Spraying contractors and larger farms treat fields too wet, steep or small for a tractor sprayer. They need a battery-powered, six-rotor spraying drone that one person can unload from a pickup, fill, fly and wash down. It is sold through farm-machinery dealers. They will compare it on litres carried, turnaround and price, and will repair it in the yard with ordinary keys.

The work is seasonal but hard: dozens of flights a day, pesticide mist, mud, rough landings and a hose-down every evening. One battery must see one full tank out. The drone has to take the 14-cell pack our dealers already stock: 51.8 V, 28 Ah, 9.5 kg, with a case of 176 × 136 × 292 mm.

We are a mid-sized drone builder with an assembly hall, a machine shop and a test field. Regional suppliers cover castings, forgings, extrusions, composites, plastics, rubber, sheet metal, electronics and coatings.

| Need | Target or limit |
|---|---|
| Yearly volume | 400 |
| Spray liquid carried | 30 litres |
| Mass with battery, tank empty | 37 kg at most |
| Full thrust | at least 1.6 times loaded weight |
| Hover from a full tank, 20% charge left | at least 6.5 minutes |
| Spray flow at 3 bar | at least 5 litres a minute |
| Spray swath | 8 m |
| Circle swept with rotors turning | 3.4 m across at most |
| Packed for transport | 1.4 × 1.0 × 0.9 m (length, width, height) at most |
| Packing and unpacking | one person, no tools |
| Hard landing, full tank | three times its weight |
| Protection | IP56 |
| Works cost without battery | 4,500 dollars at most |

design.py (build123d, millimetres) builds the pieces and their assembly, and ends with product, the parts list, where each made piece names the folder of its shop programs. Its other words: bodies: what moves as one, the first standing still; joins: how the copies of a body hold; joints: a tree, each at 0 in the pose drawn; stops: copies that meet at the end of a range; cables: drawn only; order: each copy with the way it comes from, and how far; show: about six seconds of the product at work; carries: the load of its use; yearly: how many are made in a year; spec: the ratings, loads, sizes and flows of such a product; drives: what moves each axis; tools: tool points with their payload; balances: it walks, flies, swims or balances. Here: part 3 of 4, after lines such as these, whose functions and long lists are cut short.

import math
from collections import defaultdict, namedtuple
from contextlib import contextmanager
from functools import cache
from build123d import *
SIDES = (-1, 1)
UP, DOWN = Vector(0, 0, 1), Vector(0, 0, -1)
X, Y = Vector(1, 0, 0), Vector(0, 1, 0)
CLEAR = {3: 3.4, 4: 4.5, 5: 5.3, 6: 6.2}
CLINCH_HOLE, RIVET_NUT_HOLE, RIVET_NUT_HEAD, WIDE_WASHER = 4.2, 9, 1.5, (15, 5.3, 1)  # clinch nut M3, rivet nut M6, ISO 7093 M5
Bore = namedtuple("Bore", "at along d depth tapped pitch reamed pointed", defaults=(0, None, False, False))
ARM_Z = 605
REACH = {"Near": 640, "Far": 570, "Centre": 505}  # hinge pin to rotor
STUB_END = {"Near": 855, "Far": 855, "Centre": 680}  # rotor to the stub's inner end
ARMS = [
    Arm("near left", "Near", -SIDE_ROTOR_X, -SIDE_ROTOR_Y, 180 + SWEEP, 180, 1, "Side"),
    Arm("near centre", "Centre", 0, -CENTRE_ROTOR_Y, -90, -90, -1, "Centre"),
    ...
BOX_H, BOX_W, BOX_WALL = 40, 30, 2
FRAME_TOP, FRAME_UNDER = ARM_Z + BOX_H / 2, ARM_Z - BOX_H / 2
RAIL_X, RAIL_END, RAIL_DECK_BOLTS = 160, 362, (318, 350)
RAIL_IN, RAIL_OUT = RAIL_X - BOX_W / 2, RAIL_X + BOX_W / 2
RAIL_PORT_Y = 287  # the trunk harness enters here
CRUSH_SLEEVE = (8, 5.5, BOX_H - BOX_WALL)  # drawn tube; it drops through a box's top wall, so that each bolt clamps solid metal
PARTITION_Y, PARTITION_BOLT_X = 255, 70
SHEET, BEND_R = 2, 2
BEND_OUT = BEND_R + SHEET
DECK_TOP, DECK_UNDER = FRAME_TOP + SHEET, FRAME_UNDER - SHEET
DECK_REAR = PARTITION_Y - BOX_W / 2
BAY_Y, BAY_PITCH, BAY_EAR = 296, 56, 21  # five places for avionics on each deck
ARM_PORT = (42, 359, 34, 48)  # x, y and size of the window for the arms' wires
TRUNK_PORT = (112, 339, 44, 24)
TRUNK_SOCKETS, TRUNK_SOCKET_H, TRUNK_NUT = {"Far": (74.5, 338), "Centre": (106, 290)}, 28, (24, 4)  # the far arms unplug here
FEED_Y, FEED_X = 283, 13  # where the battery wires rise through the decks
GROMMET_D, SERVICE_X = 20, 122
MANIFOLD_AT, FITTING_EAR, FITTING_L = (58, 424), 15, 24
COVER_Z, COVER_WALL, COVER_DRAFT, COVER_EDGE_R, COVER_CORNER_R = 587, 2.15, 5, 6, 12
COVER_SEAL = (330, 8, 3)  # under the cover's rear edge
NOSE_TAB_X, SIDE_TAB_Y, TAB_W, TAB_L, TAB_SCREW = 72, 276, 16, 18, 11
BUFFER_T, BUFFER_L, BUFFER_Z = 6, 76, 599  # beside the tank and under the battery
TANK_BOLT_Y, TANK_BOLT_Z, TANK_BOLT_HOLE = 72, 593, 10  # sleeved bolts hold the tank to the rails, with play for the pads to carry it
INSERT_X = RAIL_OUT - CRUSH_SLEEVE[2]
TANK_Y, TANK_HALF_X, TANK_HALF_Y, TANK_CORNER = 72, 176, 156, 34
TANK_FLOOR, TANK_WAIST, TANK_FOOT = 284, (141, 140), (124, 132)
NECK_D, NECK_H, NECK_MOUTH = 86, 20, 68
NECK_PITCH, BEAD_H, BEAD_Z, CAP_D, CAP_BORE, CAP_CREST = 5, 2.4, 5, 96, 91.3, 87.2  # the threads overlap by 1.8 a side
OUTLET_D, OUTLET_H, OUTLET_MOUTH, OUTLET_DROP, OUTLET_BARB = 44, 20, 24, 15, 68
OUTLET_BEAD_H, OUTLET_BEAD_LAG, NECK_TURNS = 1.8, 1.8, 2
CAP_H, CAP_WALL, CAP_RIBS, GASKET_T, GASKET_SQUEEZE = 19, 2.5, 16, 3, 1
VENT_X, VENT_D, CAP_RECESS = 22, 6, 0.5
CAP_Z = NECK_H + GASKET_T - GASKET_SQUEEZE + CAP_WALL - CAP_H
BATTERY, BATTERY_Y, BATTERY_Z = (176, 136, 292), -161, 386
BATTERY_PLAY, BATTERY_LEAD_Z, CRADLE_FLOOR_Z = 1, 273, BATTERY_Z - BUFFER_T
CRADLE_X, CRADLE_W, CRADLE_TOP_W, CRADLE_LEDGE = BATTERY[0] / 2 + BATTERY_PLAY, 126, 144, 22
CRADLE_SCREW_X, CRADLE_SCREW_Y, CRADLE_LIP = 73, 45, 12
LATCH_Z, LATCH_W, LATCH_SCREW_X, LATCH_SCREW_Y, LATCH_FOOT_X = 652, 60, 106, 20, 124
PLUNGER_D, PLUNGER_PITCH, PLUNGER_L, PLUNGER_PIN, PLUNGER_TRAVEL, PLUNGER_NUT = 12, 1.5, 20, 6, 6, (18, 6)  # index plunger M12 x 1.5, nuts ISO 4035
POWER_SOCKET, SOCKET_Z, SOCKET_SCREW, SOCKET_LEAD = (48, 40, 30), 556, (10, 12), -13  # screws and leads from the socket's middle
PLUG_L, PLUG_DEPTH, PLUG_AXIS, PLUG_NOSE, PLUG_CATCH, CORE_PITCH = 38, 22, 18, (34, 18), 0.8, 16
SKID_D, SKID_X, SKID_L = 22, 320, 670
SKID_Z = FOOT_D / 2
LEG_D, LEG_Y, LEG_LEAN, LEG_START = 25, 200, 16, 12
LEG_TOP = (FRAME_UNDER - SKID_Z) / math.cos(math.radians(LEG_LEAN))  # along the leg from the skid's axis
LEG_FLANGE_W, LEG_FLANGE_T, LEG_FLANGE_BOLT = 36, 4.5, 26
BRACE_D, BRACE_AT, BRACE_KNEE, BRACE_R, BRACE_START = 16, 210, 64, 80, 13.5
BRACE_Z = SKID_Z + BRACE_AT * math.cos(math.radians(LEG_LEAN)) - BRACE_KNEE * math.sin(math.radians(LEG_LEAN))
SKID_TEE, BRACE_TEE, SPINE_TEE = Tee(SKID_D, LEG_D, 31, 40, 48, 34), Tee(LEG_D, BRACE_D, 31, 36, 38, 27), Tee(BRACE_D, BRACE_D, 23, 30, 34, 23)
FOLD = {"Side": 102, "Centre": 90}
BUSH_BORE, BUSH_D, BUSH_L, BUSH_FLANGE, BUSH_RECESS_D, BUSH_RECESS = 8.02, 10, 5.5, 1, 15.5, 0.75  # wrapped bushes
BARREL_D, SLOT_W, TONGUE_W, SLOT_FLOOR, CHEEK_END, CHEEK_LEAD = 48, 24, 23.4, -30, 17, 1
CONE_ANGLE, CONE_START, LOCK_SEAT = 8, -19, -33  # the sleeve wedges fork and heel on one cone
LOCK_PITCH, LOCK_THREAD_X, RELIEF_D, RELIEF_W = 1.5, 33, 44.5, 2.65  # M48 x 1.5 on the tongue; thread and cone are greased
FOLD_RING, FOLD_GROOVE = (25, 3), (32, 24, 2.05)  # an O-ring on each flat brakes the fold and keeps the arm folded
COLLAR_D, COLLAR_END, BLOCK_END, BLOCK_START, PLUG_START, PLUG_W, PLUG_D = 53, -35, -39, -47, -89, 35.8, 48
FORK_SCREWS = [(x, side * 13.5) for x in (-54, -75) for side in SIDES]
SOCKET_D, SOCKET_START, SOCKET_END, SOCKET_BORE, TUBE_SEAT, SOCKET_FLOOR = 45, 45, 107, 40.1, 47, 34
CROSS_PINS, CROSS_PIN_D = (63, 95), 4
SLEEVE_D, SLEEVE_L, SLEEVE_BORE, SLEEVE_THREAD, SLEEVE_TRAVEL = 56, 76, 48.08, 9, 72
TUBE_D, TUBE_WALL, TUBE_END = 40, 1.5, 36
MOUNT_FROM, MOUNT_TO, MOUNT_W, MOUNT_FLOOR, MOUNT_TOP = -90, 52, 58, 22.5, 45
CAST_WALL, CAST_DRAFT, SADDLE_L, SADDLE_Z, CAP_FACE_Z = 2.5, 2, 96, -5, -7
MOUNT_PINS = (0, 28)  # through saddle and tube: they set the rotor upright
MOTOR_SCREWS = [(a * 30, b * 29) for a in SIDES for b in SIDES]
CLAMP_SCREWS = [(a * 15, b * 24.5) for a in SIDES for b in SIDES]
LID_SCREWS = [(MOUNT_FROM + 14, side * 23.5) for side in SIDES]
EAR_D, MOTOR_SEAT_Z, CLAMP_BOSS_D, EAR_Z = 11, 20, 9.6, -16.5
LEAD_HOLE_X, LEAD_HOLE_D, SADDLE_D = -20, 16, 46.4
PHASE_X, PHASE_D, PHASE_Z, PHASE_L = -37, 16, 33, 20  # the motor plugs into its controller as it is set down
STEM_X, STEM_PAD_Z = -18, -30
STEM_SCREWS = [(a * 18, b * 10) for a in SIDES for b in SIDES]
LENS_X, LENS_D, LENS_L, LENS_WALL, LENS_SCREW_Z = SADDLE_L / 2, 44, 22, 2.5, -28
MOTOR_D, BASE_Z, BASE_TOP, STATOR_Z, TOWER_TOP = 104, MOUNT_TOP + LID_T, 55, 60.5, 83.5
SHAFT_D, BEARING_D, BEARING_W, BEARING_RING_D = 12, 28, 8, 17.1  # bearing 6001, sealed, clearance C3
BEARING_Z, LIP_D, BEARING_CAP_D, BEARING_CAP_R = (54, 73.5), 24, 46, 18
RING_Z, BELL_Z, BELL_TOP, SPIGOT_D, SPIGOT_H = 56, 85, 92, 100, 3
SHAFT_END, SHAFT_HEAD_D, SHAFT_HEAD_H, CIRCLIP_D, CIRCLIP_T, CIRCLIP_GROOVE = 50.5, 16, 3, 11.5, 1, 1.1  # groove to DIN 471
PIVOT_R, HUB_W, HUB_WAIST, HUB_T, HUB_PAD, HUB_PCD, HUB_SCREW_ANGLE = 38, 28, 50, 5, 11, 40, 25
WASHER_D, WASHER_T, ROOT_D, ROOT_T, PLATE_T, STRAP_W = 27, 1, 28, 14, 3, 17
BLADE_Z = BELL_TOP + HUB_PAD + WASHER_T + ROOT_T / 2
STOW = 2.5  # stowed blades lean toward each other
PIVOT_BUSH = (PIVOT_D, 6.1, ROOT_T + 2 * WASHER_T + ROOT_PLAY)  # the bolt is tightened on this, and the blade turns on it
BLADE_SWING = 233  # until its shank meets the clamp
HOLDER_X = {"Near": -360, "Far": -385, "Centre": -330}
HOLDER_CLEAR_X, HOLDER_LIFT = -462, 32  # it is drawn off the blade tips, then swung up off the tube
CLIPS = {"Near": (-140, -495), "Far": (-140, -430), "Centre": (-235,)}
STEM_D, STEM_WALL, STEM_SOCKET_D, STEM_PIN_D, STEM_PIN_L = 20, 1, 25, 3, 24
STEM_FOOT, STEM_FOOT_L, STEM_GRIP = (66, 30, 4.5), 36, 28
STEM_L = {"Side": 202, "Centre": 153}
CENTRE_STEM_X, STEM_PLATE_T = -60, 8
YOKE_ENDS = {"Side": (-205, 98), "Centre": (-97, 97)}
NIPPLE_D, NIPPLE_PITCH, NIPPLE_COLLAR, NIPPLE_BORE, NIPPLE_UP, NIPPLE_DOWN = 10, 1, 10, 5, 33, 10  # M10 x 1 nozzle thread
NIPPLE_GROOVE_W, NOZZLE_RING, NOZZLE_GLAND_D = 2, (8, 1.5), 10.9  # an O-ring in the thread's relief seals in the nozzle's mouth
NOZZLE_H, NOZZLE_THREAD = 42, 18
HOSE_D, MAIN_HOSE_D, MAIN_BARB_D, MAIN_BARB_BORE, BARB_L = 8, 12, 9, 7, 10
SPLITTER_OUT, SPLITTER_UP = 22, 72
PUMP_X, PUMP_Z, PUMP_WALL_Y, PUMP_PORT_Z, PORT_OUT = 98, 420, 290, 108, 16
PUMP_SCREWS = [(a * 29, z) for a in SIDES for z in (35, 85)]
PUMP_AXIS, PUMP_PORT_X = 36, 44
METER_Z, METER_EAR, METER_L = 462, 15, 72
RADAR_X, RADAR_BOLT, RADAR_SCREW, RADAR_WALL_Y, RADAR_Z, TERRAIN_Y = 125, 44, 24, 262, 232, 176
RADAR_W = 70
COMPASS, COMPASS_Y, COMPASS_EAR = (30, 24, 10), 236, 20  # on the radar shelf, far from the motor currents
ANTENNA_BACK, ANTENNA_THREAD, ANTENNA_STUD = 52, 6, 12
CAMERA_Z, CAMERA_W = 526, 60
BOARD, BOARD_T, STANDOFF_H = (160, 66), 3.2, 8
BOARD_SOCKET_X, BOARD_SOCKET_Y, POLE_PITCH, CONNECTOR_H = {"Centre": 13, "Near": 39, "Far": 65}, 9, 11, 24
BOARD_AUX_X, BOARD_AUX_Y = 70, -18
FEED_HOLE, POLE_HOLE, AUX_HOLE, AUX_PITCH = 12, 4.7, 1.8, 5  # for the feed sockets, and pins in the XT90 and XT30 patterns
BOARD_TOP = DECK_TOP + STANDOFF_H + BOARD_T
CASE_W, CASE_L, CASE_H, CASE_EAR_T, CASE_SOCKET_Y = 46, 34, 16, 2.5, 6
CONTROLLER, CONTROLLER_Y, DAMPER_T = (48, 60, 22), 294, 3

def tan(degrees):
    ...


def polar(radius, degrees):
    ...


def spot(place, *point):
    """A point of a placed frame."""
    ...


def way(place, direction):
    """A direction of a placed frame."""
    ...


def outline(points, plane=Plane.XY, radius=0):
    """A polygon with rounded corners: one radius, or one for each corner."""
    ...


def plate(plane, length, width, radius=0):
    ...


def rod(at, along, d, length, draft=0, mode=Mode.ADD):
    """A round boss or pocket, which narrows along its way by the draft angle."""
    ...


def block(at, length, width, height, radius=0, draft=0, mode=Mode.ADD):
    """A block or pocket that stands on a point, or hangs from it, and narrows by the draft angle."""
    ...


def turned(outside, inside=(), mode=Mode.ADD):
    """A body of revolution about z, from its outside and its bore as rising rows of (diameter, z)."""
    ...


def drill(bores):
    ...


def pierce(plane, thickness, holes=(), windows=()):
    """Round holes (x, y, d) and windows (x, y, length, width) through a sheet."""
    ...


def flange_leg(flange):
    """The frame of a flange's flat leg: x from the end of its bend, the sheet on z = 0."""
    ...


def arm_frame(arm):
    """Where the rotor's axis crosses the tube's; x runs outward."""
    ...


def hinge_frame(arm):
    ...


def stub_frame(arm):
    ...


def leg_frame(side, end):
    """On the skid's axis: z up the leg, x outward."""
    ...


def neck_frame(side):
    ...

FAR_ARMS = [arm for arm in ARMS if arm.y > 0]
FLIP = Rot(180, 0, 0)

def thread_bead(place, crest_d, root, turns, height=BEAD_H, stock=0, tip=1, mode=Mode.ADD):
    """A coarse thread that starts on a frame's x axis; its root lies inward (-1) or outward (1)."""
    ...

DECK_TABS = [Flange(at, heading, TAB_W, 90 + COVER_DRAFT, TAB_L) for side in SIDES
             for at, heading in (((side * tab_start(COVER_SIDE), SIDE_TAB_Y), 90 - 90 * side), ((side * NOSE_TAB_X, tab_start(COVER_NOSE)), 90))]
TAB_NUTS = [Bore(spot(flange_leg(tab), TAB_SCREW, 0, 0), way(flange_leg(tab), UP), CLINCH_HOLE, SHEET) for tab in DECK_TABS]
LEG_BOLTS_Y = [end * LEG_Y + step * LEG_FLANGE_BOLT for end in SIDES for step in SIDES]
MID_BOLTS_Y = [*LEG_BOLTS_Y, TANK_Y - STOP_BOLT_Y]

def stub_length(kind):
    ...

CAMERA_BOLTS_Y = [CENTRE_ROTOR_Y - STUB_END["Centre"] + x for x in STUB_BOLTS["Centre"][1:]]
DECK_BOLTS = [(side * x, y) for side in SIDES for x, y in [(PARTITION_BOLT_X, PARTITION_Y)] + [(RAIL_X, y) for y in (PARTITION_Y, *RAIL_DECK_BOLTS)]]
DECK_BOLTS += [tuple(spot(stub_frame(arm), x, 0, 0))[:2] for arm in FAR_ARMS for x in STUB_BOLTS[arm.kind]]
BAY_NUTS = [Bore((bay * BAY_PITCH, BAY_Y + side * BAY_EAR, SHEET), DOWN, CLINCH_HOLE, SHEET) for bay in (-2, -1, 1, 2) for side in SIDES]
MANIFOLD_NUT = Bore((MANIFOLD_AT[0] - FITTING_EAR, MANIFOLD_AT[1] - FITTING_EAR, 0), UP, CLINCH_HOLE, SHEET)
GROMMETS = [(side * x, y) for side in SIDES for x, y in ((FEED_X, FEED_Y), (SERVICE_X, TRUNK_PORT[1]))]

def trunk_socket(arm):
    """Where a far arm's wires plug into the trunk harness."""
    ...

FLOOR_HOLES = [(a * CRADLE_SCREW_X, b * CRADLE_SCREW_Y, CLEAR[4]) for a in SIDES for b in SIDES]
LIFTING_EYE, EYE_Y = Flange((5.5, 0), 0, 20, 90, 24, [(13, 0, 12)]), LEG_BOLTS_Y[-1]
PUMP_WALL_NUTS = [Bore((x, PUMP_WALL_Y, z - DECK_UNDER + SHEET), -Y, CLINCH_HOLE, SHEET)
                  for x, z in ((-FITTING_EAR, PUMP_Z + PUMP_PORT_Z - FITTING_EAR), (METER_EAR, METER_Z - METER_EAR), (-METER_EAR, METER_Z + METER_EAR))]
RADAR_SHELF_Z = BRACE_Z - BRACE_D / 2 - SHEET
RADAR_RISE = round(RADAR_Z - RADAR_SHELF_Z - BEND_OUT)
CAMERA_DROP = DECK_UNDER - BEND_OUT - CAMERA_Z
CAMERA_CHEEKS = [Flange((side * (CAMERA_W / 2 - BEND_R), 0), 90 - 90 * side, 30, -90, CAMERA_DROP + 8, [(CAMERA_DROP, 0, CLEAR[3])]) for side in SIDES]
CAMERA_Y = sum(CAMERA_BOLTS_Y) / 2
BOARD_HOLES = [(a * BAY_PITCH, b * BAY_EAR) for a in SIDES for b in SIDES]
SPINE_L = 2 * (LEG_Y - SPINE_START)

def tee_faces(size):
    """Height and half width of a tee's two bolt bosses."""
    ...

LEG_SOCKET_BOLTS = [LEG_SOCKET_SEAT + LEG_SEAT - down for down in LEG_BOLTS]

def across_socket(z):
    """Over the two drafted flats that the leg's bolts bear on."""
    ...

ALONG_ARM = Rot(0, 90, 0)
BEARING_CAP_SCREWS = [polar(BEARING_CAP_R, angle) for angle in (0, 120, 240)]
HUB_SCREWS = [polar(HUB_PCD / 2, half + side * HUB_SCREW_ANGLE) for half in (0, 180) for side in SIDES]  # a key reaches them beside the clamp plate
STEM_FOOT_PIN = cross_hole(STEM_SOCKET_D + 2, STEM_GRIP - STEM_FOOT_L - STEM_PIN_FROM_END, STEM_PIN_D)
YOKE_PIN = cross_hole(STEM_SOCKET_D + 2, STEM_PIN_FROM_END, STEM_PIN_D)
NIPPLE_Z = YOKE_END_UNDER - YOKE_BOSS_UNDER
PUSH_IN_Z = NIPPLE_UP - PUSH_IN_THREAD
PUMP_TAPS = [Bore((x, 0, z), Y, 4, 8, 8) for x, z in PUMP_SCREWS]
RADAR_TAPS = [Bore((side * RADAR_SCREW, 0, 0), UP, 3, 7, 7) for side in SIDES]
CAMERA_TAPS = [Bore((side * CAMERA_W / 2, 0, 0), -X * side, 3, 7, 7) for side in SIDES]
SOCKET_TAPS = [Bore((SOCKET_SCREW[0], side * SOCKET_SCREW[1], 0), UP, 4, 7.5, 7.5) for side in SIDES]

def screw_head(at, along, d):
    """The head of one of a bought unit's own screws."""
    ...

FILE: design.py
def make_pump(side):
    """Mounting face on y = 0; the motor hangs under the diaphragm head, which delivers toward that side."""
    with BuildPart() as pump:
        rod((0, PUMP_AXIS, 0), UP, 56, 86)
        fillet(pump.edges().sort_by(Axis.Z)[0], 5)
        block((0, 5, 25), 70, 10, 70, 2)
        block((0, PUMP_AXIS, 84), 64, 62, 42, 9)
        block((0, PUMP_AXIS + 6, 126), 36, 38, 16, 6, 5)
        for a in SIDES:
            for b in SIDES:
                screw_head((a * 25, PUMP_AXIS + b * 24, 126), UP, 7)
        rod((-PUMP_PORT_X, PORT_OUT, PUMP_PORT_Z), X, 18, 2 * PUMP_PORT_X)
        drill(PUMP_TAPS)
        drill([Bore((0, PORT_OUT, PUMP_PORT_Z), X * port, d, PUMP_PORT_X) for port, d in ((-side, MAIN_HOSE_D), (side, HOSE_D))])
        drill([Bore((0, PUMP_AXIS, 12), UP, 30.4, 56), Bore((0, PUMP_AXIS, 0), UP, 8.05, 92)])
    return pump.part


def make_pump_rotor():
    with BuildPart() as rotor:
        turned([(8, 1), (8, 12.05), (30, 12.05), (30, 67.95), (8, 67.95), (8, 90)])
    return rotor.part


def make_tank_outlet():
    """Screw cap with its seal, a filter thimble and a swivelling elbow; z = 0 is the end of the tank's spout."""
    # Its quick coupling shuts when the hose is taken off; both halves are drawn in one
    with BuildPart() as outlet:
        turned([(20, -OUTLET_DROP - 9), (20, -4), (OUTLET_D + 10, -4), (OUTLET_D + 10, 15)])
        rod((0, 0, 0), UP, OUTLET_D + 2 * OUTLET_BEAD_H + 1, 15, mode=Mode.SUBTRACT)
        thread_bead(FLIP * Pos(0, 0, BEAD_Z + NECK_PITCH - OUTLET_BEAD_LAG - OUTLET_H), OUTLET_D + 1, 1, 1.25, OUTLET_BEAD_H)
        rod((0, 0, 0), UP, OUTLET_MOUTH - 2, 10)
        for start, d, end in ((0, 15, 22), (22, 20, 48), (48, 14, OUTLET_BARB - BARB_L - 1), (0, MAIN_BARB_D, OUTLET_BARB)):
            rod((0, start, -OUTLET_DROP), Y, d, end - start)
        block((10, 42, -OUTLET_DROP - 5), 6, 9, 10, 1)  # thumb latch
        drill([Bore((0, 0, 10), DOWN, 14, OUTLET_DROP + 15), Bore((0, 0, -OUTLET_DROP), Y, MAIN_BARB_BORE, OUTLET_BARB)])
    return outlet.part


def make_strainer():
    with BuildPart() as basket:
        turned([(50, -45), (NECK_MOUTH - 0.4, -5), (NECK_MOUTH - 0.4, 0), (75, 0), (75, 1.5)])
        turned([(48.5, -44), (NECK_MOUTH - 2.4, -5), (NECK_MOUTH - 2.4, 1.5)], mode=Mode.SUBTRACT)
        pierce(Plane.XY.offset(-45), 1, [(*polar(14, angle), 12) for angle in range(0, 360, 60)])  # meshed
    return basket.part


def make_vent():
    with BuildPart() as vent:
        turned([(VENT_D - 1, -5), (VENT_D + 1.2, -2), (VENT_D, -2), (VENT_D, 0), (12, 0), (12, 2), (7, 5)], [(2, -5), (2, 5)])
    return vent.part


def make_battery():
    length, width, height = BATTERY
    with BuildPart() as pack:
        block((0, 0, 0), length, width, height - 6, 6)
        chamfer(pack.edges().group_by(Axis.Z)[0], 2)
        for side in SIDES:
            block((side * (length / 2 - 14), 0, height - 6), 28, width, 6, 6)
            for end in SIDES:
                screw_head((side * (length / 2 - 8), end * (width / 2 - 8), height), UP, 6)
        block((length / 2, 0, BATTERY_LEAD_Z - 9), 16, CORE_PITCH + 20, 18, 3)
        rod((-length / 2, 0, LATCH_Z - BATTERY_Z), X, PLUNGER_PIN + 1, PLUNGER_TRAVEL + 1, mode=Mode.SUBTRACT)
        rod((-36, 38, height - 6), UP, 14, 1)
        for x in range(-14, 42, 14):  # charge lamps
            rod((x, 38, height - 6), UP, 4, 0.6)
        with BuildSketch(Plane.XZ.shift_origin((0, 0, height))):
            with BuildLine():
                ThreePointArc((-74, 0), (0, 32), (74, 0))
                Line((74, 0), (69, 0))
                ThreePointArc((69, 0), (0, 29), (-69, 0))
                Line((-69, 0), (-74, 0))
            make_face()
        extrude(amount=14, both=True)
    return pack.part


def make_battery_socket():
    """On its mounting face, with its mouth toward +x and a ramped catch on each flank."""
    length, width, height = POWER_SOCKET
    mouth, flank = length / 2, width / 2
    with BuildPart() as socket:
        block((0, 0, 0), length, width, height, 2)
        for side in SIDES:
            extrude(outline([(mouth - 4, side * flank), (mouth - 10, side * (flank + PLUG_CATCH + 0.2)), (mouth - 10, side * flank)], Plane.XY.offset(PLUG_AXIS)), 5, both=True)
        extrude(plate(Plane((mouth, 0, PLUG_AXIS), x_dir=Y, z_dir=-X), PLUG_NOSE[0] + 0.2, PLUG_NOSE[1] + 0.2, 4), PLUG_DEPTH + 0.5, mode=Mode.SUBTRACT)
        drill(SOCKET_TAPS)
    return socket.part


def make_battery_plug():
    """As it sits in its socket; squeezing the tails of its two latches frees it."""
    mouth, flank = POWER_SOCKET[0] / 2, POWER_SOCKET[1] / 2
    face, arm = Plane((mouth, 0, PLUG_AXIS), x_dir=Y, z_dir=X), PLUG_CATCH + 0.4
    latch = [(-14, arm), (-10.1, 0.2), (-10.1, arm), (12, arm), (12, -3), (15, -3), (15, arm), (30, arm), (30, arm + 1.6), (-14, arm + 1.6)]
    with BuildPart() as plug:
        extrude(plate(face, *PLUG_NOSE, 4), -PLUG_DEPTH)
        loft([plate(face, 2 * flank, 22, 5), plate(face.offset(PLUG_L), CORE_PITCH + 18, 18, 5)])
        for side in SIDES:
            extrude(outline([(mouth + x, side * (flank + y)) for x, y in latch], Plane.XY.offset(PLUG_AXIS)), 5, both=True)
    return plug.part


def make_feed_connector():
    """A board socket with the battery wire's pin locked in it from below."""
    with BuildPart() as pair:
        turned([(FEED_HOLE - 0.1, -BOARD_T - 3), (FEED_HOLE - 0.1, 0), (16, 0), (16, 17), (14, 18)])
    return pair.part


def make_trunk_connector():
    """A panel socket with its plug in it."""
    with BuildPart() as pair:
        turned([(GROMMET_D, -SHEET - 5), (GROMMET_D, 0), (25, 0), (25, 3), (21, 3), (21, 5), (25, 5), (25, 16), (20, 17), (18, TRUNK_SOCKET_H)])
        rod((0, 0, 0), DOWN, 17, SHEET + 5, mode=Mode.SUBTRACT)
    return pair.part


def make_connector(length, width, height):
    """A keyed two-pole socket with its plug in it."""
    with BuildPart() as pair:
        block((0, 0, 0), length, width, height)
        chamfer(pair.edges().filter_by(Axis.Z).group_by(Axis.X)[0], width / 4)
    return pair.part

def make_case():
    """A sealed avionics case with two screw ears and a row of sockets on top."""
    with BuildPart() as case:
        block((0, 0, 0), CASE_W, CASE_L, CASE_H - 2, 3)
        block((0, 0, 0), 12, 2 * BAY_EAR + 9, CASE_EAR_T, 3)
        block((0, CASE_SOCKET_Y, CASE_H - 2), CASE_W - 6, 8, 2, 1)
        drill([Bore((0, side * BAY_EAR, 0), UP, CLEAR[3], CASE_EAR_T) for side in SIDES])
    return case.part


def make_compass():
    with BuildPart() as case:
        block((0, 0, 0), *COMPASS, 3)
        block((0, 0, 0), 2 * COMPASS_EAR + 9, 12, CASE_EAR_T, 3)
        drill([Bore((side * COMPASS_EAR, 0, 0), UP, CLEAR[3], CASE_EAR_T) for side in SIDES])
    return case.part


def make_flight_controller():
    with BuildPart() as case:
        block((0, 0, 0), *CONTROLLER, 4)
        chamfer(case.edges().group_by(Axis.Z)[-1], 1.5)
    return case.part


def make_satellite_antenna():
    with BuildPart() as antenna:
        turned([(ANTENNA_THREAD, -ANTENNA_STUD), (ANTENNA_THREAD, 0), (24, 0), (24, 6), (29, 7), (29, 15), (25, 18)])
    return antenna.part


def make_whip_antenna():
    with BuildPart() as antenna:
        turned([(ANTENNA_THREAD, -ANTENNA_STUD), (ANTENNA_THREAD, 0), (10, 0), (10, 12), (8, 14), (7, 104), (4, 107)])
    return antenna.part


def make_radar():
    with BuildPart() as radar:
        block((0, 0, 0), RADAR_W, RADAR_W, 8, 8)
        block((0, 0, 8), RADAR_W - 6, RADAR_W - 6, 12, 7, 6)
        fillet(radar.edges().group_by(Axis.Z)[-1], 2)
        rod((0, -RADAR_W / 2 + 5, 7), -Y, 9, 13)
        drill(RADAR_TAPS)
    return radar.part


def make_camera():
    with BuildPart() as camera:
        Box(CAMERA_W, 46, 42)
        fillet(camera.edges().filter_by(Axis.X), 10)
        rod((0, 20, 0), Y, 20, 14, 4)
        for side in SIDES:
            rod((side * 20, 20, 0), Y, 15, 8)
        drill(CAMERA_TAPS + [Bore((0, 34, 0), -Y, 13, 2)])
    return camera.part


# ======== Where each copy goes, in the order of assembly ========

PLACES, BODIES = defaultdict(list), defaultdict(list)
JOINS, JOINTS, STOPS, DRIVES, CABLES = [], [], [], [], []
BENCHES = [[]]
SLEEVE_TURNS = 360 * SLEEVE_TRAVEL / LOCK_PITCH


def lay(piece, place, body="frame"):
    PLACES[piece].append(place)
    BODIES[body].append(f"{piece}-{len(PLACES[piece])}")
    return BODIES[body][-1]


def put(copies, comes_from=None, travel=60):
    BENCHES[-1].append({"put": copies} | ({"from": comes_from, "travel": travel} if comes_from else {}))
    return copies


def fit(piece, places, comes_from=None, travel=60, body="frame", join=None):
    """One step: a copy at each place, each joined as (to what, how)."""
    copies = put([lay(piece, place, body) for place in places], comes_from, travel)
    JOINS.extend([copy, *join] for copy in copies if join)
    return copies[0]


@contextmanager
def aside(name, comes_from, travel):
    """What is built on a bench of its own and then goes in as one."""
    BENCHES.append([])
    yield
    steps = BENCHES.pop()
    BENCHES[-1].append({"group": name, "steps": steps})
    put([f"@{name}"], comes_from, travel)


def screw_in(piece, places, body="frame"):
    return fit(piece, places, way(places[0], UP), int(piece.rpartition("x")[2]) + 3, body)


def bolt_up(piece, places, grips, travel=14):
    screw_in(piece, places)
    grips = grips if isinstance(grips, list) else [grips] * len(places)
    fit(f"Lock nut {piece.split()[-1][:2]}", [place * Pos(0, 0, -grip) * FLIP for place, grip in zip(places, grips)], way(places[0], DOWN), travel)


def clinch(sheet, place, holes):
    """Nuts pressed into the far ends of a sheet's holes, which all run one way."""
    seats = [place * Plane(Vector(hole.at) + hole.along * SHEET, z_dir=hole.along).location for hole in holes]
    fit("Clinch nut", seats, way(seats[0], UP), 8, join=(sheet, "press"))


def joint(name, kind, on, moves, at, axis, **words):
    JOINTS.append({"name": name, "type": kind, "on": on, "moves": moves, "at": at, "axis": axis, **words})


def holder_off(arm):
    return {f"{arm.name} holder.slide": HOLDER_X[arm.kind] - HOLDER_CLEAR_X, f"{arm.name} holder.turn": HOLDER_LIFT}


def end_frame(end):
    """The far end as it stands, the near end turned half round."""
    return Rot(0, 0, 90 - 90 * end)


def cradle_frame(side):
    return Plane((side * CRADLE_X, BATTERY_Y, FRAME_TOP), x_dir=UP, z_dir=X * side).location


def facing_far(x, y, z):
    """On an upright face that looks toward +y, with its own y up."""
    return Plane((x, y, z), x_dir=-X, z_dir=Y).location


def manifold_frame(end):
    return end_frame(end) * Pos(*MANIFOLD_AT, DECK_UNDER) * Rot(0, 180, 0)


def foot_frame(arm):
    if arm.bracket == "Centre":
        return arm_frame(arm) * Pos(CENTRE_STEM_X, 0, STEM_PAD_Z - STEM_PLATE_T) * Rot(0, 0, 90)
    return arm_frame(arm) * Pos(STEM_X, 0, STEM_PAD_Z)


def yoke_frame(arm):
    return foot_frame(arm) * Pos(0, 0, STEM_GRIP - STEM_FOOT_L - STEM_L[arm.bracket])


def splitter_frame(arm):
    return yoke_frame(arm) * Pos(0, 0, SPLITTER_UP) * Rot(0, 0, 180 if arm.x > 0 else 0)


def antenna_seats(arm):
    """On top of a long stub, and under it."""
    mast = stub_frame(arm) * Pos(stub_length("Far") - ANTENNA_BACK, 0, 0)
    return [face * Pos(0, 0, BOX_H / 2) for face in (mast, mast * FLIP)]


def board_socket(arm):
    """The middle of an arm's socket on the distribution board."""
    return Vector(math.copysign(BOARD_SOCKET_X[arm.kind], arm.x or arm.y), -BAY_Y - BOARD_SOCKET_Y, BOARD_TOP)


OBSTACLE_RADAR = facing_far(RADAR_X, RADAR_WALL_Y, RADAR_SHELF_Z + BEND_OUT + RADAR_RISE)
TERRAIN_RADAR = Pos(RADAR_X, TERRAIN_Y, RADAR_SHELF_Z) * FLIP
COMPASS_SEAT = Pos(RADAR_X, COMPASS_Y, RADAR_SHELF_Z + SHEET)
CAMERA, CAMERA_BRACKET = Pos(0, CAMERA_Y, CAMERA_Z), Pos(0, CAMERA_Y, DECK_UNDER - SHEET)  # one at each end; the far end leads in flight
BATTERY_SOCKET = Plane((RAIL_OUT + BEND_OUT, BATTERY_Y, SOCKET_Z), x_dir=UP, z_dir=X).location
BATTERY_LATCH = Plane((-CRADLE_X - PLUNGER_L, BATTERY_Y, LATCH_Z), x_dir=Y, z_dir=-X).location
OUTLET = Pos(0, TANK_Y, TANK_FLOOR - OUTLET_H)
AVIONICS = {"Power module": (2, -1), "Bus hub": (-2, -1), "Receiver": (-1, 1), "Satellite unit": (1, 1), "Spray controller": (-2, 1)}  # bay and end


def build_pumps():
    with aside("pumps", DOWN, 80):
        under_deck = Pos(0, 0, DECK_UNDER - SHEET)
        clinch(fit("Pump bracket", [under_deck]), under_deck, PUMP_WALL_NUTS)
        for side, name in zip(SIDES, ("left pump", "right pump")):
            place = Pos(side * PUMP_X, PUMP_WALL_Y, PUMP_Z)
            unit = put([lay(name.capitalize(), place), lay("Pump rotor", place * Pos(0, PUMP_AXIS, 0), name)], Y)
            screw_in("Screw M4x8", [place * Pos(x, -SHEET, z) * Rot(90, 0, 0) for x, z in PUMP_SCREWS])
            joint(name, "hinge", "frame", name, spot(place, 0, PUMP_AXIS, 40), UP)
            DRIVES.append({"joint": name, "by": unit, "rated": 0.16, "peak": 0.3, "speed": 3000 * 6})
        fit("Suction tee", [facing_far(0, PUMP_WALL_Y, PUMP_Z + PUMP_PORT_Z)], Y)
        with aside("flow meter", Y, 60):
            meter = fit("Flow meter", [facing_far(0, PUMP_WALL_Y, METER_Z)])
            for end in SIDES:
                fit("Hose clamp", [Pos(0, PUMP_WALL_Y + PORT_OUT, METER_Z + end * (METER_L - BARB_L) / 2)], UP * end, 20, join=(meter, "crimp"))
        screw_in("Screw M3x8", [facing_far(x, y + CASE_EAR_T, z + DECK_UNDER - SHEET) for x, y, z in (nut.at for nut in PUMP_WALL_NUTS)])


def build_cameras():
    for end in SIDES:
        fit("Camera", [end_frame(end) * CAMERA], DOWN)
        for cheek in CAMERA_CHEEKS:
            screw_in("Screw M3x8", [end_frame(end) * CAMERA_BRACKET * flange_leg(cheek) * Pos(CAMERA_DROP, 0, SHEET)])


def build_battery_latch():
    seat = Pos(0, BATTERY_Y, DECK_TOP) * end_frame(-1)
    with aside("battery latch", UP, 30):
        fit("Latch bracket", [seat])
        with aside("plunger", -X, 30):
            body, pin = put([lay("Latch body", BATTERY_LATCH), lay("Latch pin", BATTERY_LATCH, "latch")])
            fit("Latch nut", [BATTERY_LATCH * Pos(0, 0, PLUNGER_NUT[1] + SHEET - PLUNGER_L)], X, 24)
        fit("Latch nut", [BATTERY_LATCH * Pos(0, 0, -PLUNGER_L)], X, 16)
    bolt_up("Button screw M4x10", [seat * Pos(LATCH_SCREW_X, side * LATCH_SCREW_Y, SHEET) for side in SIDES], 2 * SHEET)
    joint("latch", "slide", "frame", "latch", BATTERY_LATCH.position, -X, range=[0, PLUNGER_TRAVEL], holds_by=[pin, body])


def build_frame():
    fit("Side rail", [Pos(side * RAIL_X, 0, ARM_Z) * Rot(0, 0, side * 90) for side in SIDES])
    for number, side in enumerate(SIDES, 1):
        ports = [Plane((side * RAIL_IN, end * RAIL_PORT_Y, ARM_Z), z_dir=-X * side).location for end in SIDES]
        fit("Grommet", ports, -X * side, 20, join=(f"Side rail-{number}", "snap"))
    fit("Partition", [Pos(0, end * PARTITION_Y, ARM_Z) for end in SIDES], UP)
    for end in SIDES:
        here = end_frame(end)
        lower, upper, name = here * Pos(0, 0, DECK_UNDER), here * Pos(0, 0, FRAME_TOP), "far" if end > 0 else "near"
        with aside(f"{name} lower deck", Y * end, 240):
            deck = fit("Lower deck", [lower])
            for hole in (*TAB_NUTS, MANIFOLD_NUT):
                clinch(deck, lower, [hole])
        fit("Grommet", [here * Pos(x, y, DECK_UNDER) * FLIP for x, y in GROMMETS if end < 0 or y != FEED_Y], DOWN, 20, join=(deck, "snap"))
        for arm in (arm for arm in ARMS if arm.y * end > 0):
            fork = hinge_frame(arm)
            with aside(f"{arm.name} root", UP, 60):
                stub = fit(f"{arm.kind} stub", [stub_frame(arm)])
                for seat in antenna_seats(arm) if arm.kind == "Far" else ():
                    fit("Rivet nut", [seat], way(seat, UP), 20, join=(stub, "crimp"))
                fit("Hinge fork", [fork * ALONG_ARM], way(fork, X), join=(stub, "glue"))  # epoxy fills the plug's play
                for face in (fork, fork * FLIP):
                    screw_in("Screw M4x8", [face * Pos(x, y, BOX_H / 2) for x, y in FORK_SCREWS])
        fit("Crush sleeve", [here * Pos(x, y, FRAME_UNDER + BOX_WALL) for x, y in DECK_BOLTS], UP, 45)
        with aside(f"{name} upper deck", UP, 60):
            deck = fit("Upper deck", [upper])
            clinch(deck, upper, BAY_NUTS)
            for piece, (x, y, *_) in (("Arm port strip", ARM_PORT), ("Trunk port strip", TRUNK_PORT)):
                fit(piece, [upper * Pos(side * x, y, 0) for side in SIDES], UP, 10, join=(deck, "snap"))
            if end < 0:
                ways = [(side * x, y) for side in SIDES for x, y in ((FEED_X, FEED_Y), TRUNK_SOCKETS["Far"])]
                fit("Grommet", [upper * Pos(x, y, SHEET) for x, y in ways], UP, 10, join=(deck, "snap"))
            else:
                fit("Trunk connector", [upper * Pos(*trunk_socket(arm), SHEET) for arm in FAR_ARMS], UP, 15)
                fit("Trunk nut", [upper * Pos(*trunk_socket(arm), 0) * Rot(0, 0, 30) * FLIP for arm in FAR_ARMS], DOWN, 15)
        if end > 0:
            build_pumps()
        fit("Camera bracket", [here * CAMERA_BRACKET], DOWN)
        shared = [abs(x) < 1 and round(y) in CAMERA_BOLTS_Y or end > 0 and abs(x) == PARTITION_BOLT_X for x, y in DECK_BOLTS]
        bolt_up("Bolt M5x55", [here * Pos(x, y, DECK_TOP) for x, y in DECK_BOLTS], [DECK_TOP - DECK_UNDER + SHEET * bracket for bracket in shared])
        fit("Hose tee" if end > 0 else "Hose cross", [manifold_frame(end)], DOWN)
        screw_in("Screw M3x8", [manifold_frame(end) * Pos(FITTING_EAR, -FITTING_EAR, CASE_EAR_T)])
    fit("Crush sleeve", [Pos(side * RAIL_X, y, FRAME_UNDER + BOX_WALL) for side in SIDES for y in MID_BOLTS_Y], UP, 45)
    with aside("cradle", UP, 280):
        floor = fit("Cradle floor", [Pos(0, BATTERY_Y, CRADLE_FLOOR_Z - SHEET)])
        for side in SIDES:
            fit("Cradle side", [cradle_frame(side)], X * side)
        bolt_up("Button screw M4x10", [Pos(x, BATTERY_Y + y, CRADLE_FLOOR_Z) for x, y, _ in FLOOR_HOLES], 2 * SHEET)
        fit("Buffer", [Pos(side * CRADLE_SCREW_X, BATTERY_Y, CRADLE_FLOOR_Z) for side in SIDES], UP, join=(floor, "glue"))
        build_battery_latch()
    fit("Tank stop", [Pos(0, TANK_Y, FRAME_TOP) * end_frame(end) for end in SIDES], UP)
    bolt_up("Bolt M5x50", [Pos(side * RAIL_X, MID_BOLTS_Y[-1], DECK_TOP) for side in SIDES], BOX_H + SHEET)


def bolt_tee(size, place):
    for z, half in tee_faces(size):
        bolt_up("Bolt M4x40" if half > 13 else "Bolt M4x30", [place * Pos(0, -half, z) * Rot(90, 0, 0)], 2 * half)


def build_landing_gear():
    with aside("landing gear", DOWN, 220):
        fit("Spine", [Pos(0, -SPINE_L / 2, BRACE_Z) * Rot(-90, 0, 0)])
        for end in SIDES:
            saddle = end_frame(-end) * Pos(0, -LEG_Y, BRACE_Z) * Rot(-90, 0, 0)
            fit("Spine tee", [saddle], Y * end)
            fit("Brace", [Pos(0, end * LEG_Y, BRACE_Z)], Y * end)
            bolt_tee(SPINE_TEE, saddle)
        for side in SIDES:
            up_leg = way(leg_frame(side, 0), UP)
            for end in SIDES:
                leg = leg_frame(side, end)
                collar = leg * Pos(0, 0, BRACE_AT) * Rot(0, -90, 0) * Rot(0, 0, 90 + 90 * side * end)
                fit("Brace tee", [collar], way(leg, X))
                fit("Leg", [leg * Pos(0, 0, LEG_START)], up_leg, BRACE_AT + 30)
                bolt_tee(BRACE_TEE, collar)
                fit("Leg socket", [leg * Pos(0, 0, LEG_TOP)], up_leg, 80)
                for z in LEG_SOCKET_BOLTS:
                    bolt_up("Bolt M4x40", [leg * Pos(across_socket(z) / 2, 0, LEG_TOP + z) * ALONG_ARM], across_socket(z))
            tees = [leg_frame(side, end) * Rot(0, 0, 90) for end in SIDES]
            with aside("right skid" if side > 0 else "left skid", -up_leg, 60):
                skid = fit("Skid", [leg_frame(side, 0) * Rot(0, 0, 90) * ALONG_ARM * Pos(0, 0, -SKID_L / 2)])
                for end, place in zip(SIDES, tees):
                    fit("Skid tee", [place], Y * end, 170)
                    fit("Skid foot", [Pos(side * SKID_X, end * SKID_L / 2, SKID_Z) * Rot(end * 90, 0, 0)], Y * end, join=(skid, "press"))
            for place in tees:
                bolt_tee(SKID_TEE, place)
        with aside("radars", DOWN, 100):
            fit("Radar bracket", [Pos(RADAR_X, LEG_Y, RADAR_SHELF_Z)])
            for piece, place in (("Obstacle radar", OBSTACLE_RADAR), ("Terrain radar", TERRAIN_RADAR)):
                fit(piece, [place], way(place, UP))
                screw_in("Screw M3x8", [place * Pos(side * RADAR_SCREW, 0, -SHEET) * FLIP for side in SIDES])
            fit("Compass", [COMPASS_SEAT], UP, 20)
            bolt_up("Screw M3x10", [COMPASS_SEAT * Pos(side * COMPASS_EAR, 0, CASE_EAR_T) for side in SIDES], CASE_EAR_T + SHEET)
        bolt_up("Bolt M4x25", [Pos(RADAR_X + side * RADAR_BOLT, LEG_Y, BRACE_Z + BRACE_D / 2) for side in SIDES], BRACE_D + SHEET)
    with aside("battery socket", X, 50):
        fit("Socket bracket", [Pos(0, 0, DECK_TOP)])
        fit("Battery socket", [BATTERY_SOCKET], X, 20)
        screw_in("Screw M4x8", [BATTERY_SOCKET * Pos(Vector(tap.at) - UP * SHEET) * FLIP for tap in SOCKET_TAPS])
    # Three bolts of each side clamp the cradle or a tank stop, two on the right the socket's bracket too; the fourth has a washer under its head. The outermost hold the lifting eyes.
    bare, under = LEG_BOLTS_Y[2], FRAME_UNDER - LEG_FLANGE_T - WIDE_WASHER[2]
    fit("Wide washer", [Pos(side * RAIL_X, bare, FRAME_TOP) for side in SIDES], UP, 10)
    seats = [(side * RAIL_X, y, FRAME_TOP + (WIDE_WASHER[2] if y == bare else SHEET)) for side in SIDES for y in LEG_BOLTS_Y]
    heads = [(x, y, z + SHEET * ((x > 0 > y) + (abs(y) == EYE_Y))) for x, y, z in seats]
    fit("Lifting eye", [Pos(x, y, z - SHEET) * Rot(0, 0, 0 if x > 0 else 180) for x, y, z in heads if abs(y) == EYE_Y], UP, 20)
    screw_in("Bolt M5x55", [Pos(*head) for head in heads if head[2] <= DECK_TOP])
    screw_in("Bolt M5x60", [Pos(*head) for head in heads if head[2] > DECK_TOP])
    fit("Wide washer", [Pos(x, y, under) for x, y, _ in seats], DOWN, 80)
    fit("Lock nut M5", [Pos(x, y, under) * FLIP for x, y, _ in seats], DOWN, 80)


def build_avionics():
    bay = end_frame(-1) * Pos(0, BAY_Y, 0)
    fit("Standoff", [bay * Pos(x, y, DECK_TOP) for x, y in BOARD_HOLES], UP, 20)
    with aside("distribution", UP, 40):
        board = fit("Distribution board", [bay * Pos(0, 0, BOARD_TOP - BOARD_T)])
        fit("Motor connector", [Pos(board_socket(arm)) for arm in ARMS], UP, join=(board, "solder"))
        fit("Service connector", [bay * Pos(side * BOARD_AUX_X, BOARD_AUX_Y, BOARD_TOP) for side in SIDES], UP, join=(board, "solder"))
        fit("Feed connector", [bay * Pos(side * FEED_X, FEED_Y - BAY_Y, BOARD_TOP) for side in SIDES], UP, join=(board, "solder"))
    screw_in("Screw M3x8", [bay * Pos(x, y, BOARD_TOP) for x, y in BOARD_HOLES])
    cases = {piece: Pos(place * BAY_PITCH, end * BAY_Y, DECK_TOP) * end_frame(end) for piece, (place, end) in AVIONICS.items()}
    put([lay(piece, place) for piece, place in cases.items()], UP)
    screw_in("Screw M3x8", [place * Pos(0, side * BAY_EAR, CASE_EAR_T) for place in cases.values() for side in SIDES])
    pad = fit("Damping pad", [Pos(0, CONTROLLER_Y, DECK_TOP)], UP, join=("Upper deck-2", "glue"))  # self-adhesive on both faces
    fit("Flight controller", [Pos(0, CONTROLLER_Y, DECK_TOP + DAMPER_T)], UP, join=(pad, "glue"))
    for piece, seats in zip(("Satellite antenna", "Whip antenna"), zip(*(antenna_seats(arm) for arm in ARMS if arm.kind == "Far"))):
        fit(piece, [seat * Pos(0, 0, RIVET_NUT_HEAD) for seat in seats], way(seats[0], UP), 20)


def build_arm(arm, fork):
    here, hinge, body = arm_frame(arm), hinge_frame(arm), f"{arm.name} arm"
    outward, reach, kind = way(here, X), REACH[arm.kind], "Side" if arm.x else "Centre"
    with aside(body, outward, 80):
        tongue = fit(f"{kind} tongue", [hinge * ALONG_ARM], body=body)
        for face in (hinge, hinge * FLIP):
            fit("Hinge bush", [face * Pos(0, 0, TONGUE_W / 2 - BUSH_RECESS)], way(face, UP), 25, body, (tongue, "press"))
            fit("Fold ring", [face * Pos(0, 0, (TONGUE_W / 2 - FOLD_GROOVE[2] + SLOT_W / 2) / 2)], way(face, UP), 25, body)
        brake = fit("Lock ring", [hinge * Pos(LOCK_THREAD_X - RELIEF_W / 2, 0, 0) * ALONG_ARM], outward, 90, body, (tongue, "snap"))
        tube = fit(f"{arm.kind} tube", [here * Pos(TUBE_SEAT - reach, 0, 0) * ALONG_ARM], outward, 70, body, (tongue, "glue"))
        fit("Socket pin", [hinge * Pos(x, SOCKET_D / 2, 0) * Rot(-90, 0, 0) for x in CROSS_PINS], way(hinge, Y), 50, body, (tongue, "press"))
    for face in (hinge, hinge * FLIP):
        fit("Hinge pin", [face * Pos(0, 0, SLOT_W / 2)], way(face, UP), 25, join=(fork, "press"))
    sleeve = fit("Lock sleeve", [hinge * Pos(LOCK_SEAT, 0, 0) * ALONG_ARM], outward, reach + 100, f"{arm.name} sleeve")
    if arm.bracket:
        fit("Hose clip", [here * Pos(x, 0, 0) for x in CLIPS[arm.kind]], outward, reach, body, (tube, "clamp"))
    fold, lock = f"{arm.name} fold", f"{arm.name} lock"
    joint(fold, "hinge", "frame", body, hinge.position, way(hinge, UP), range=[0, FOLD[kind]], after={lock: SLEEVE_TURNS}, holds_by=[sleeve, fork])
    joint(lock, "screw", body, f"{arm.name} sleeve", hinge.position, outward, pitch=LOCK_PITCH, range=[0, SLEEVE_TURNS], comes_out=True, holds_by=[brake, sleeve])
    STOPS.extend({"joint": fold, "at": angle, "between": [tongue, fork]} for angle in (0, FOLD[kind]))
    STOPS.append({"joint": lock, "at": 0, "between": [sleeve, fork]})
    return tube


def build_drive(arm, tube):
    here, body, rotor = arm_frame(arm), f"{arm.name} arm", f"{arm.name} rotor"
    with aside(f"{arm.name} mount", UP, 40):
        mount = fit("Motor mount", [here], body=body)
        fit("Lead bush", [here * Pos(LEAD_HOLE_X, 0, SADDLE_D / 2)], UP, 35, body, (mount, "press"))
        fit("Speed controller", [here * Pos(0, 0, MOUNT_FLOOR + CAST_WALL)], UP, 30, body, (mount, "glue"))  # potted in its mount
        fit("Mount lid", [here * Pos(0, 0, MOUNT_TOP)], UP, 30, body)
        screw_in("Screw M3x8", [here * Pos(x, y, BASE_Z) for x, y in LID_SCREWS], body)
    fit("Socket pin", [here * Pos(x, SOCKET_D / 2, 0) * Rot(-90, 0, 0) for x in MOUNT_PINS], way(here, Y), 50, body, (mount, "press"))
    fit("Mount cap", [here], DOWN, 40, body)
    screw_in("Screw M4x20", [here * Pos(x, y, EAR_Z) * FLIP for x, y in CLAMP_SCREWS], body)
    with aside(f"{arm.name} motor", UP, 40):
        base = fit("Motor base", [here], body=body)
        stator = fit("Stator", [here * Pos(0, 0, STATOR_Z)], UP, 40, body, (base, "glue"))
        fit("Phase plug", [here * Pos(PHASE_X, 0, PHASE_Z)], DOWN, 20, body, (base, "glue"))
        bearings = []
        for z in reversed(BEARING_Z):
            bearings.append(put([lay("Bearing outer ring", here * Pos(0, 0, z), body), lay("Bearing inner ring", here * Pos(0, 0, z), rotor)], DOWN, 40))
            if z == BEARING_Z[1]:
                for piece, carrier in (("Bearing spacer", body), ("Shaft spacer", rotor)):
                    fit(piece, [here * Pos(0, 0, BEARING_Z[0] + BEARING_W)], DOWN, 40, carrier)
        fit("Bearing cap", [here * Pos(0, 0, BEARING_Z[0] - SHEET)], DOWN, 20, body)
        screw_in("Button screw M3x6", [here * Pos(x, y, BEARING_Z[0] - SHEET) * FLIP for x, y in BEARING_CAP_SCREWS], body)
        with aside(f"{arm.name} bell", UP, 45):
            bell = fit("Motor bell", [here], body=rotor)
            shaft = fit("Motor shaft", [here], UP, 50, rotor, (bell, "press"))
            magnets = fit("Magnet ring", [here], DOWN, 40, rotor, (bell, "glue"))
        fit("Circlip", [here * Pos(0, 0, BEARING_Z[0] - CIRCLIP_GROOVE)], DOWN, 20, rotor, (shaft, "snap"))
        JOINS.extend([outer, base, "press"] for outer, _ in bearings)
    screw_in("Screw M4x35", [here * Pos(x, y, MOTOR_SEAT_Z) * FLIP for x, y in MOTOR_SCREWS], body)
    fit("Lamp", [here * Pos(TUBE_END, 0, 0) * ALONG_ARM], way(here, X), 20, body)
    fit("Lamp lens", [here * Pos(LENS_X, 0, 0) * ALONG_ARM], way(here, X), 20, body)
    screw_in("Screw M3x8", [here * Pos(LENS_X + LENS_WALL, 0, LENS_SCREW_Z) * ALONG_ARM], body)
    joint(rotor, "hinge", body, rotor, spot(here, 0, 0, STATOR_Z), UP * arm.hand, after=holder_off(arm))
    # Hovering with a full tank takes 118 N and 4.3 N m at 3000 rpm, and 2.5 N m with it empty; full throttle takes 8.4 N m.
    DRIVES.append({"joint": rotor, "by": [stator, magnets], "rated": 5, "peak": 10, "speed": 4200 * 6})


def build_spray_bracket(arm):
    here, foot, hub, body = arm_frame(arm), foot_frame(arm), yoke_frame(arm), f"{arm.name} arm"
    if arm.bracket == "Centre":
        fit("Stem plate", [here * Pos(0, 0, STEM_PAD_Z - STEM_PLATE_T)], DOWN, 20, body)
        screw_in("Screw M3x14", [here * Pos(STEM_X + x, y, STEM_PAD_Z - STEM_PLATE_T) * FLIP for x, y in STEM_SCREWS], body)
    with aside(f"{arm.name} bracket", DOWN, 30):
        fork = fit(f"{arm.bracket} yoke", [hub], body=body)
        stem = fit(f"{arm.bracket} stem", [hub], UP, 40, body)
        fit("Hose splitter", [splitter_frame(arm)], UP, STEM_L[arm.bracket], body, (stem, "clamp"))
        socket = fit("Stem foot", [foot], UP, 40, body)
        for place, hole, holder in ((hub, YOKE_PIN, fork), (foot, STEM_FOOT_PIN, socket)):
            fit("Stem pin", [place * Pos(0, STEM_PIN_L / 2, hole.at.Z) * Rot(-90, 0, 0)], way(place, Y), 30, body, (holder, "press"))
        ends = [hub * Pos(x, 0, NIPPLE_Z) * Rot(0, 0, 0 if x > 0 else 180) for x in YOKE_ENDS[arm.bracket]]
        for end in ends:
            nipple = fit("Nozzle nipple", [end], DOWN, 40, body)
            fit("Nozzle ring", [end * Pos(0, 0, -NIPPLE_COLLAR - NIPPLE_GROOVE_W / 2)], DOWN, 15, body, (nipple, "snap"))
        for piece, z, comes_from in (("Hose fitting", PUSH_IN_Z, UP), ("Nozzle body", -NIPPLE_COLLAR, DOWN), ("Nozzle cap", -NIPPLE_COLLAR - NOZZLE_H, DOWN)):
            fit(piece, [end * Pos(0, 0, z) for end in ends], comes_from, 30, body)
    screw_in("Screw M3x10", [foot * Pos(x, y, -STEM_FOOT[2]) * FLIP for x, y in STEM_SCREWS], body)


def build_propeller(arm):
    here, rotor, piece = arm_frame(arm), f"{arm.name} rotor", "Blade CCW" if arm.hand > 0 else "Blade CW"
    pivots = [here * Pos(0, side * PIVOT_R, BLADE_Z) for side in SIDES]
    pad_z = -ROOT_T / 2 - WASHER_T
    plate_z, holder, slide = pad_z + PIVOT_BUSH[2], f"{arm.name} holder", HOLDER_X[arm.kind] - HOLDER_CLEAR_X
    fit("Blade hub", [here * Pos(0, 0, BELL_TOP)], UP, 20, rotor)
    screw_in("Screw M4x12", [here * Pos(x, y, BELL_TOP + HUB_T) for x, y in HUB_SCREWS], rotor)
    fit("Blade washer", [pivot * Pos(0, 0, pad_z) for pivot in pivots], UP, 20, rotor)
    for side, letter, pivot in zip(SIDES, "ab", pivots):
        name = f"{arm.name} blade {letter}"
        wing = fit(piece, [pivot * Rot(0, 0, 180 + side * STOW)], way(here, Y * side), 60, name)
        with aside(f"{name} bush", UP, 20):
            bush = fit("Pivot bush", [pivot * Pos(0, 0, pad_z)], body=rotor)
            brake = fit("Friction ring", [pivot * Pos(0, 0, (pad_z + plate_z) / 2)], UP, 20, rotor, (bush, "snap"))
        joint(name, "hinge", rotor, name, pivot.position, DOWN * side, range=[0, BLADE_SWING], after=holder_off(arm), holds_by=[brake, wing])
    fit("Blade washer", [pivot * Pos(0, 0, plate_z - WASHER_T) for pivot in pivots], UP, 20, rotor)
    fit("Clamp plate", [here * Pos(0, 0, BLADE_Z + plate_z)], UP, 20, rotor)
    fit("Clamp strap", [here * Pos(0, 0, BLADE_Z + plate_z + PLATE_T)], UP, 20, rotor)
    screw_in("Screw M6x30", [pivot * Pos(0, 0, plate_z + PLATE_T + SHEET) for pivot in pivots], rotor)
    fit("Blade holder", [here * Plane.YZ.offset(HOLDER_X[arm.kind]).location], body=holder)
    BENCHES[-1][-1]["path"] = [way(here, -X) * slide, UP * 120]
    # The holder's foam grips the tube. A hand slides it off the blade tips, pulls it off and puts it away
    joint(holder, "turn-slide", f"{arm.name} arm", holder, here.position, way(here, -X), about=way(here, Y),
          range={"slide": [0, slide], "turn": [0, HOLDER_LIFT]}, after={f"{holder}.slide": slide}, comes_out=True, holds_by="hand")

def build_tank():
    for number, side in enumerate(SIDES, 1):
        rail = (f"Side rail-{number}", "glue")
        fit("Tank pad", [Pos(side * RAIL_X, TANK_Y, FRAME_TOP)], UP, join=rail)
        fit("Buffer", [Plane((side * RAIL_IN, TANK_Y, BUFFER_Z), x_dir=UP, z_dir=-X * side).location], -X * side, 20, join=rail)
    inserts = [[Plane((side * INSERT_X, TANK_Y + end * TANK_BOLT_Y, TANK_BOLT_Z), z_dir=X * side).location for end in SIDES] for side in SIDES]
    with aside("tank", UP, 440):
        tank = fit("Tank", [Pos(0, TANK_Y, 0)])
        for side, seats in zip(SIDES, inserts):
            fit("Tank insert", seats, X * side, 20, join=(tank, "press"))
        fit("Tank outlet", [OUTLET], DOWN, 30, "outlet")
        BENCHES[-1][-1] |= {"lead": NECK_PITCH, "at": OUTLET.position}
    for side, seats in zip(SIDES, inserts):
        fit("Crush sleeve", seats, X * side, 45)
        fit("Wide washer", [seat * Pos(0, 0, CRUSH_SLEEVE[2]) for seat in seats], X * side, 10)
        screw_in("Bolt M5x50", [seat * Pos(0, 0, CRUSH_SLEEVE[2] + WIDE_WASHER[2]) for seat in seats])
    joint("outlet", "screw", "frame", "outlet", OUTLET.position, DOWN, pitch=NECK_PITCH, range=[0, 720], comes_out=True)
    fit("Hose clamp", [OUTLET * Pos(0, OUTLET_BARB - BARB_L / 2, -OUTLET_DROP) * Rot(90, 0, 0)], Y, 20, "outlet", ("Tank outlet-1", "crimp"))
    for side, name in zip(SIDES, ("left cap", "right cap")):
        neck = Pos(0, TANK_Y, 0) * neck_frame(side)
        out = way(neck, UP)
        fit("Strainer", [neck * Pos(0, 0, NECK_H)], out, join=(tank, "rests"))
        with aside(name, out, 30):
            cap = fit("Filler cap", [neck * Pos(0, 0, CAP_Z)], body=name)
            fit("Cap gasket", [neck * Pos(0, 0, NECK_H - GASKET_SQUEEZE)], -out, 30, name, (cap, "press"))
            fit("Vent", [neck * Pos(VENT_X, 0, CAP_Z + CAP_H - CAP_RECESS)], out, 20, name, (cap, "snap"))
        BENCHES[-1][-1] |= {"lead": NECK_PITCH, "at": neck.position}
        joint(name, "screw", "frame", name, neck.position, out, pitch=NECK_PITCH, range=[0, 720], comes_out=True)


def build():
    build_frame()
    build_landing_gear()
    build_cameras()
    build_avionics()
    for number, arm in enumerate(ARMS, 1):
        build_drive(arm, build_arm(arm, f"Hinge fork-{number}"))
        if arm.bracket:
            build_spray_bracket(arm)
    build_tank()
    for number, end in enumerate(SIDES, 1):
        fit("Cover seal", [end_frame(end) * Pos(0, DECK_REAR + COVER_SEAL[1] / 2, DECK_TOP)], UP, join=(f"Upper deck-{number}", "glue"))
        fit("Cover", [end_frame(end)], UP, 130)
        for tab in DECK_TABS:
            screw_in("Button screw M3x6", [end_frame(end) * Pos(0, 0, DECK_UNDER) * flange_leg(tab) * Pos(TAB_SCREW, 0, -COVER_WALL) * FLIP])
    for arm in ARMS:
        build_propeller(arm)
    pack = Pos(0, BATTERY_Y, BATTERY_Z)
    fit("Battery", [pack], UP, 340, "battery")
    BENCHES[-1][-1]["aside"] = {"Latch pin-1": -X * PLUNGER_TRAVEL}
    joint("battery", "slide", "frame", "battery", pack.position, UP, range=[0, 260], comes_out=True, after={"latch": PLUNGER_TRAVEL}, holds_by=["Latch pin-1", "Battery-1"])
    fit("Battery plug", [BATTERY_SOCKET], UP, 30, join=("Battery socket-1", "snap"))


build()


# ======== Wires and hoses ========

POWER_D, SIGNAL_D, FEED_D, LANE = 5, 3, 12, 5.4
HINGE_BEND = 19.5  # the wires bend over this length on either side of a fold's axis
POLES = ((1, "red rubber"), (-1, "black rubber"))
HOSE = "#e4e4e0 plastic"
LOOM_Z, SIGNAL_Z = BOARD_TOP + CONNECTOR_H + 17, DECK_TOP + 38


def on(body, place, *points):
    return [(body, spot(place, *point)) for point in points]


def fixed(*points):
    return [("frame", Vector(point)) for point in points]


def route(d, corners, finish="black rubber", radius=None):
    """A cable along straight runs between corners (body, point), bent to a radius at each."""
    points = [point for _, point in corners]
    runs = [b - a for a, b in zip(points, points[1:])]
    wanted = [0, *((radius or 3.2 * d) * tan(a.get_angle(b) / 2) for a, b in zip(runs, runs[1:])), 0]
    room = [min(1, run.length / (a + b + 0.01)) for run, a, b in zip(runs, wanted, wanted[1:])]
    through = [[*corners[0], runs[0].normalized()]]
    for k, (body, corner) in enumerate(corners[1:-1], 1):
        back = wanted[k] * min(room[k - 1], room[k])
        for sign, heading in ((-1, runs[k - 1].normalized()), (1, runs[k].normalized())):
            point = corner + heading * sign * back
            if min((point - through[-1][1]).length, (point - points[-1]).length) > 1:
                through.append([body, point, heading])
    CABLES.append({"d": d, "finish": finish, "through": through + [[*corners[-1], runs[-1].normalized()]]})


def case_socket(piece, x):
    """Over a socket of an avionics case, and down into it."""
    bay, end = AVIONICS[piece]
    at = (bay * BAY_PITCH + x, end * (BAY_Y + CASE_SOCKET_Y))
    return fixed((*at, SIGNAL_Z), (*at, DECK_TOP + CASE_H))


def controller_socket(x, y):
    return fixed((x, CONTROLLER_Y + y, SIGNAL_Z), (x, CONTROLLER_Y + y, DECK_TOP + DAMPER_T + CONTROLLER[2]))


def along_rail(side, far_x, near_x, lane, pair):
    """From the far bay through a side rail to the near one. Two pairs pass each grommet side by side, and lie one over the other in the rail, above the tank's bolts."""
    x, y, z = side * (RAIL_X + 7), RAIL_PORT_Y + pair * LANE / 2, ARM_Z + lane * LANE / 2
    spread = [(x, end * (y - 50), z + 2 * LANE) for end in (1, -1) if pair < 0]
    return fixed((far_x, y, z), (x, y, z), *spread, (x, -y, z), (near_x, -y, z))


def down_arm(arm, lane):
    """From the speed controller through tube and hinge to the stub's mouth; lanes 1 and -1 carry power, lane 0 the signal."""
    here, hinge, body = arm_frame(arm), hinge_frame(arm), f"{arm.name} arm"
    x, y = (LEAD_HOLE_X + 1.5, lane * LANE / 2) if lane else (LEAD_HOLE_X - 3.5, 0)
    by_pin = (0, lane * LANE / 2) if lane else (-4.5, 0)
    in_tube = (0, lane * 6) if lane else (-6, 5.5)
    in_stub = (lane * LANE, 7) if arm.kind == "Centre" else (7, lane * LANE)
    mouth = REACH[arm.kind] - STUB_END[arm.kind]
    return (on(body, here, (x, y, MOUNT_FLOOR + CAST_WALL), (x, y, 0), (x - 35, y, 0))
            + on(body, hinge, (REACH[arm.kind] - 100, *in_tube), (CROSS_PINS[0] - 8, *in_tube), (HINGE_BEND + 2, *by_pin))
            + on("frame", hinge, (-HINGE_BEND - 2, *by_pin), (PLUG_START + 10, *in_stub), (mouth + 5, *in_stub)))
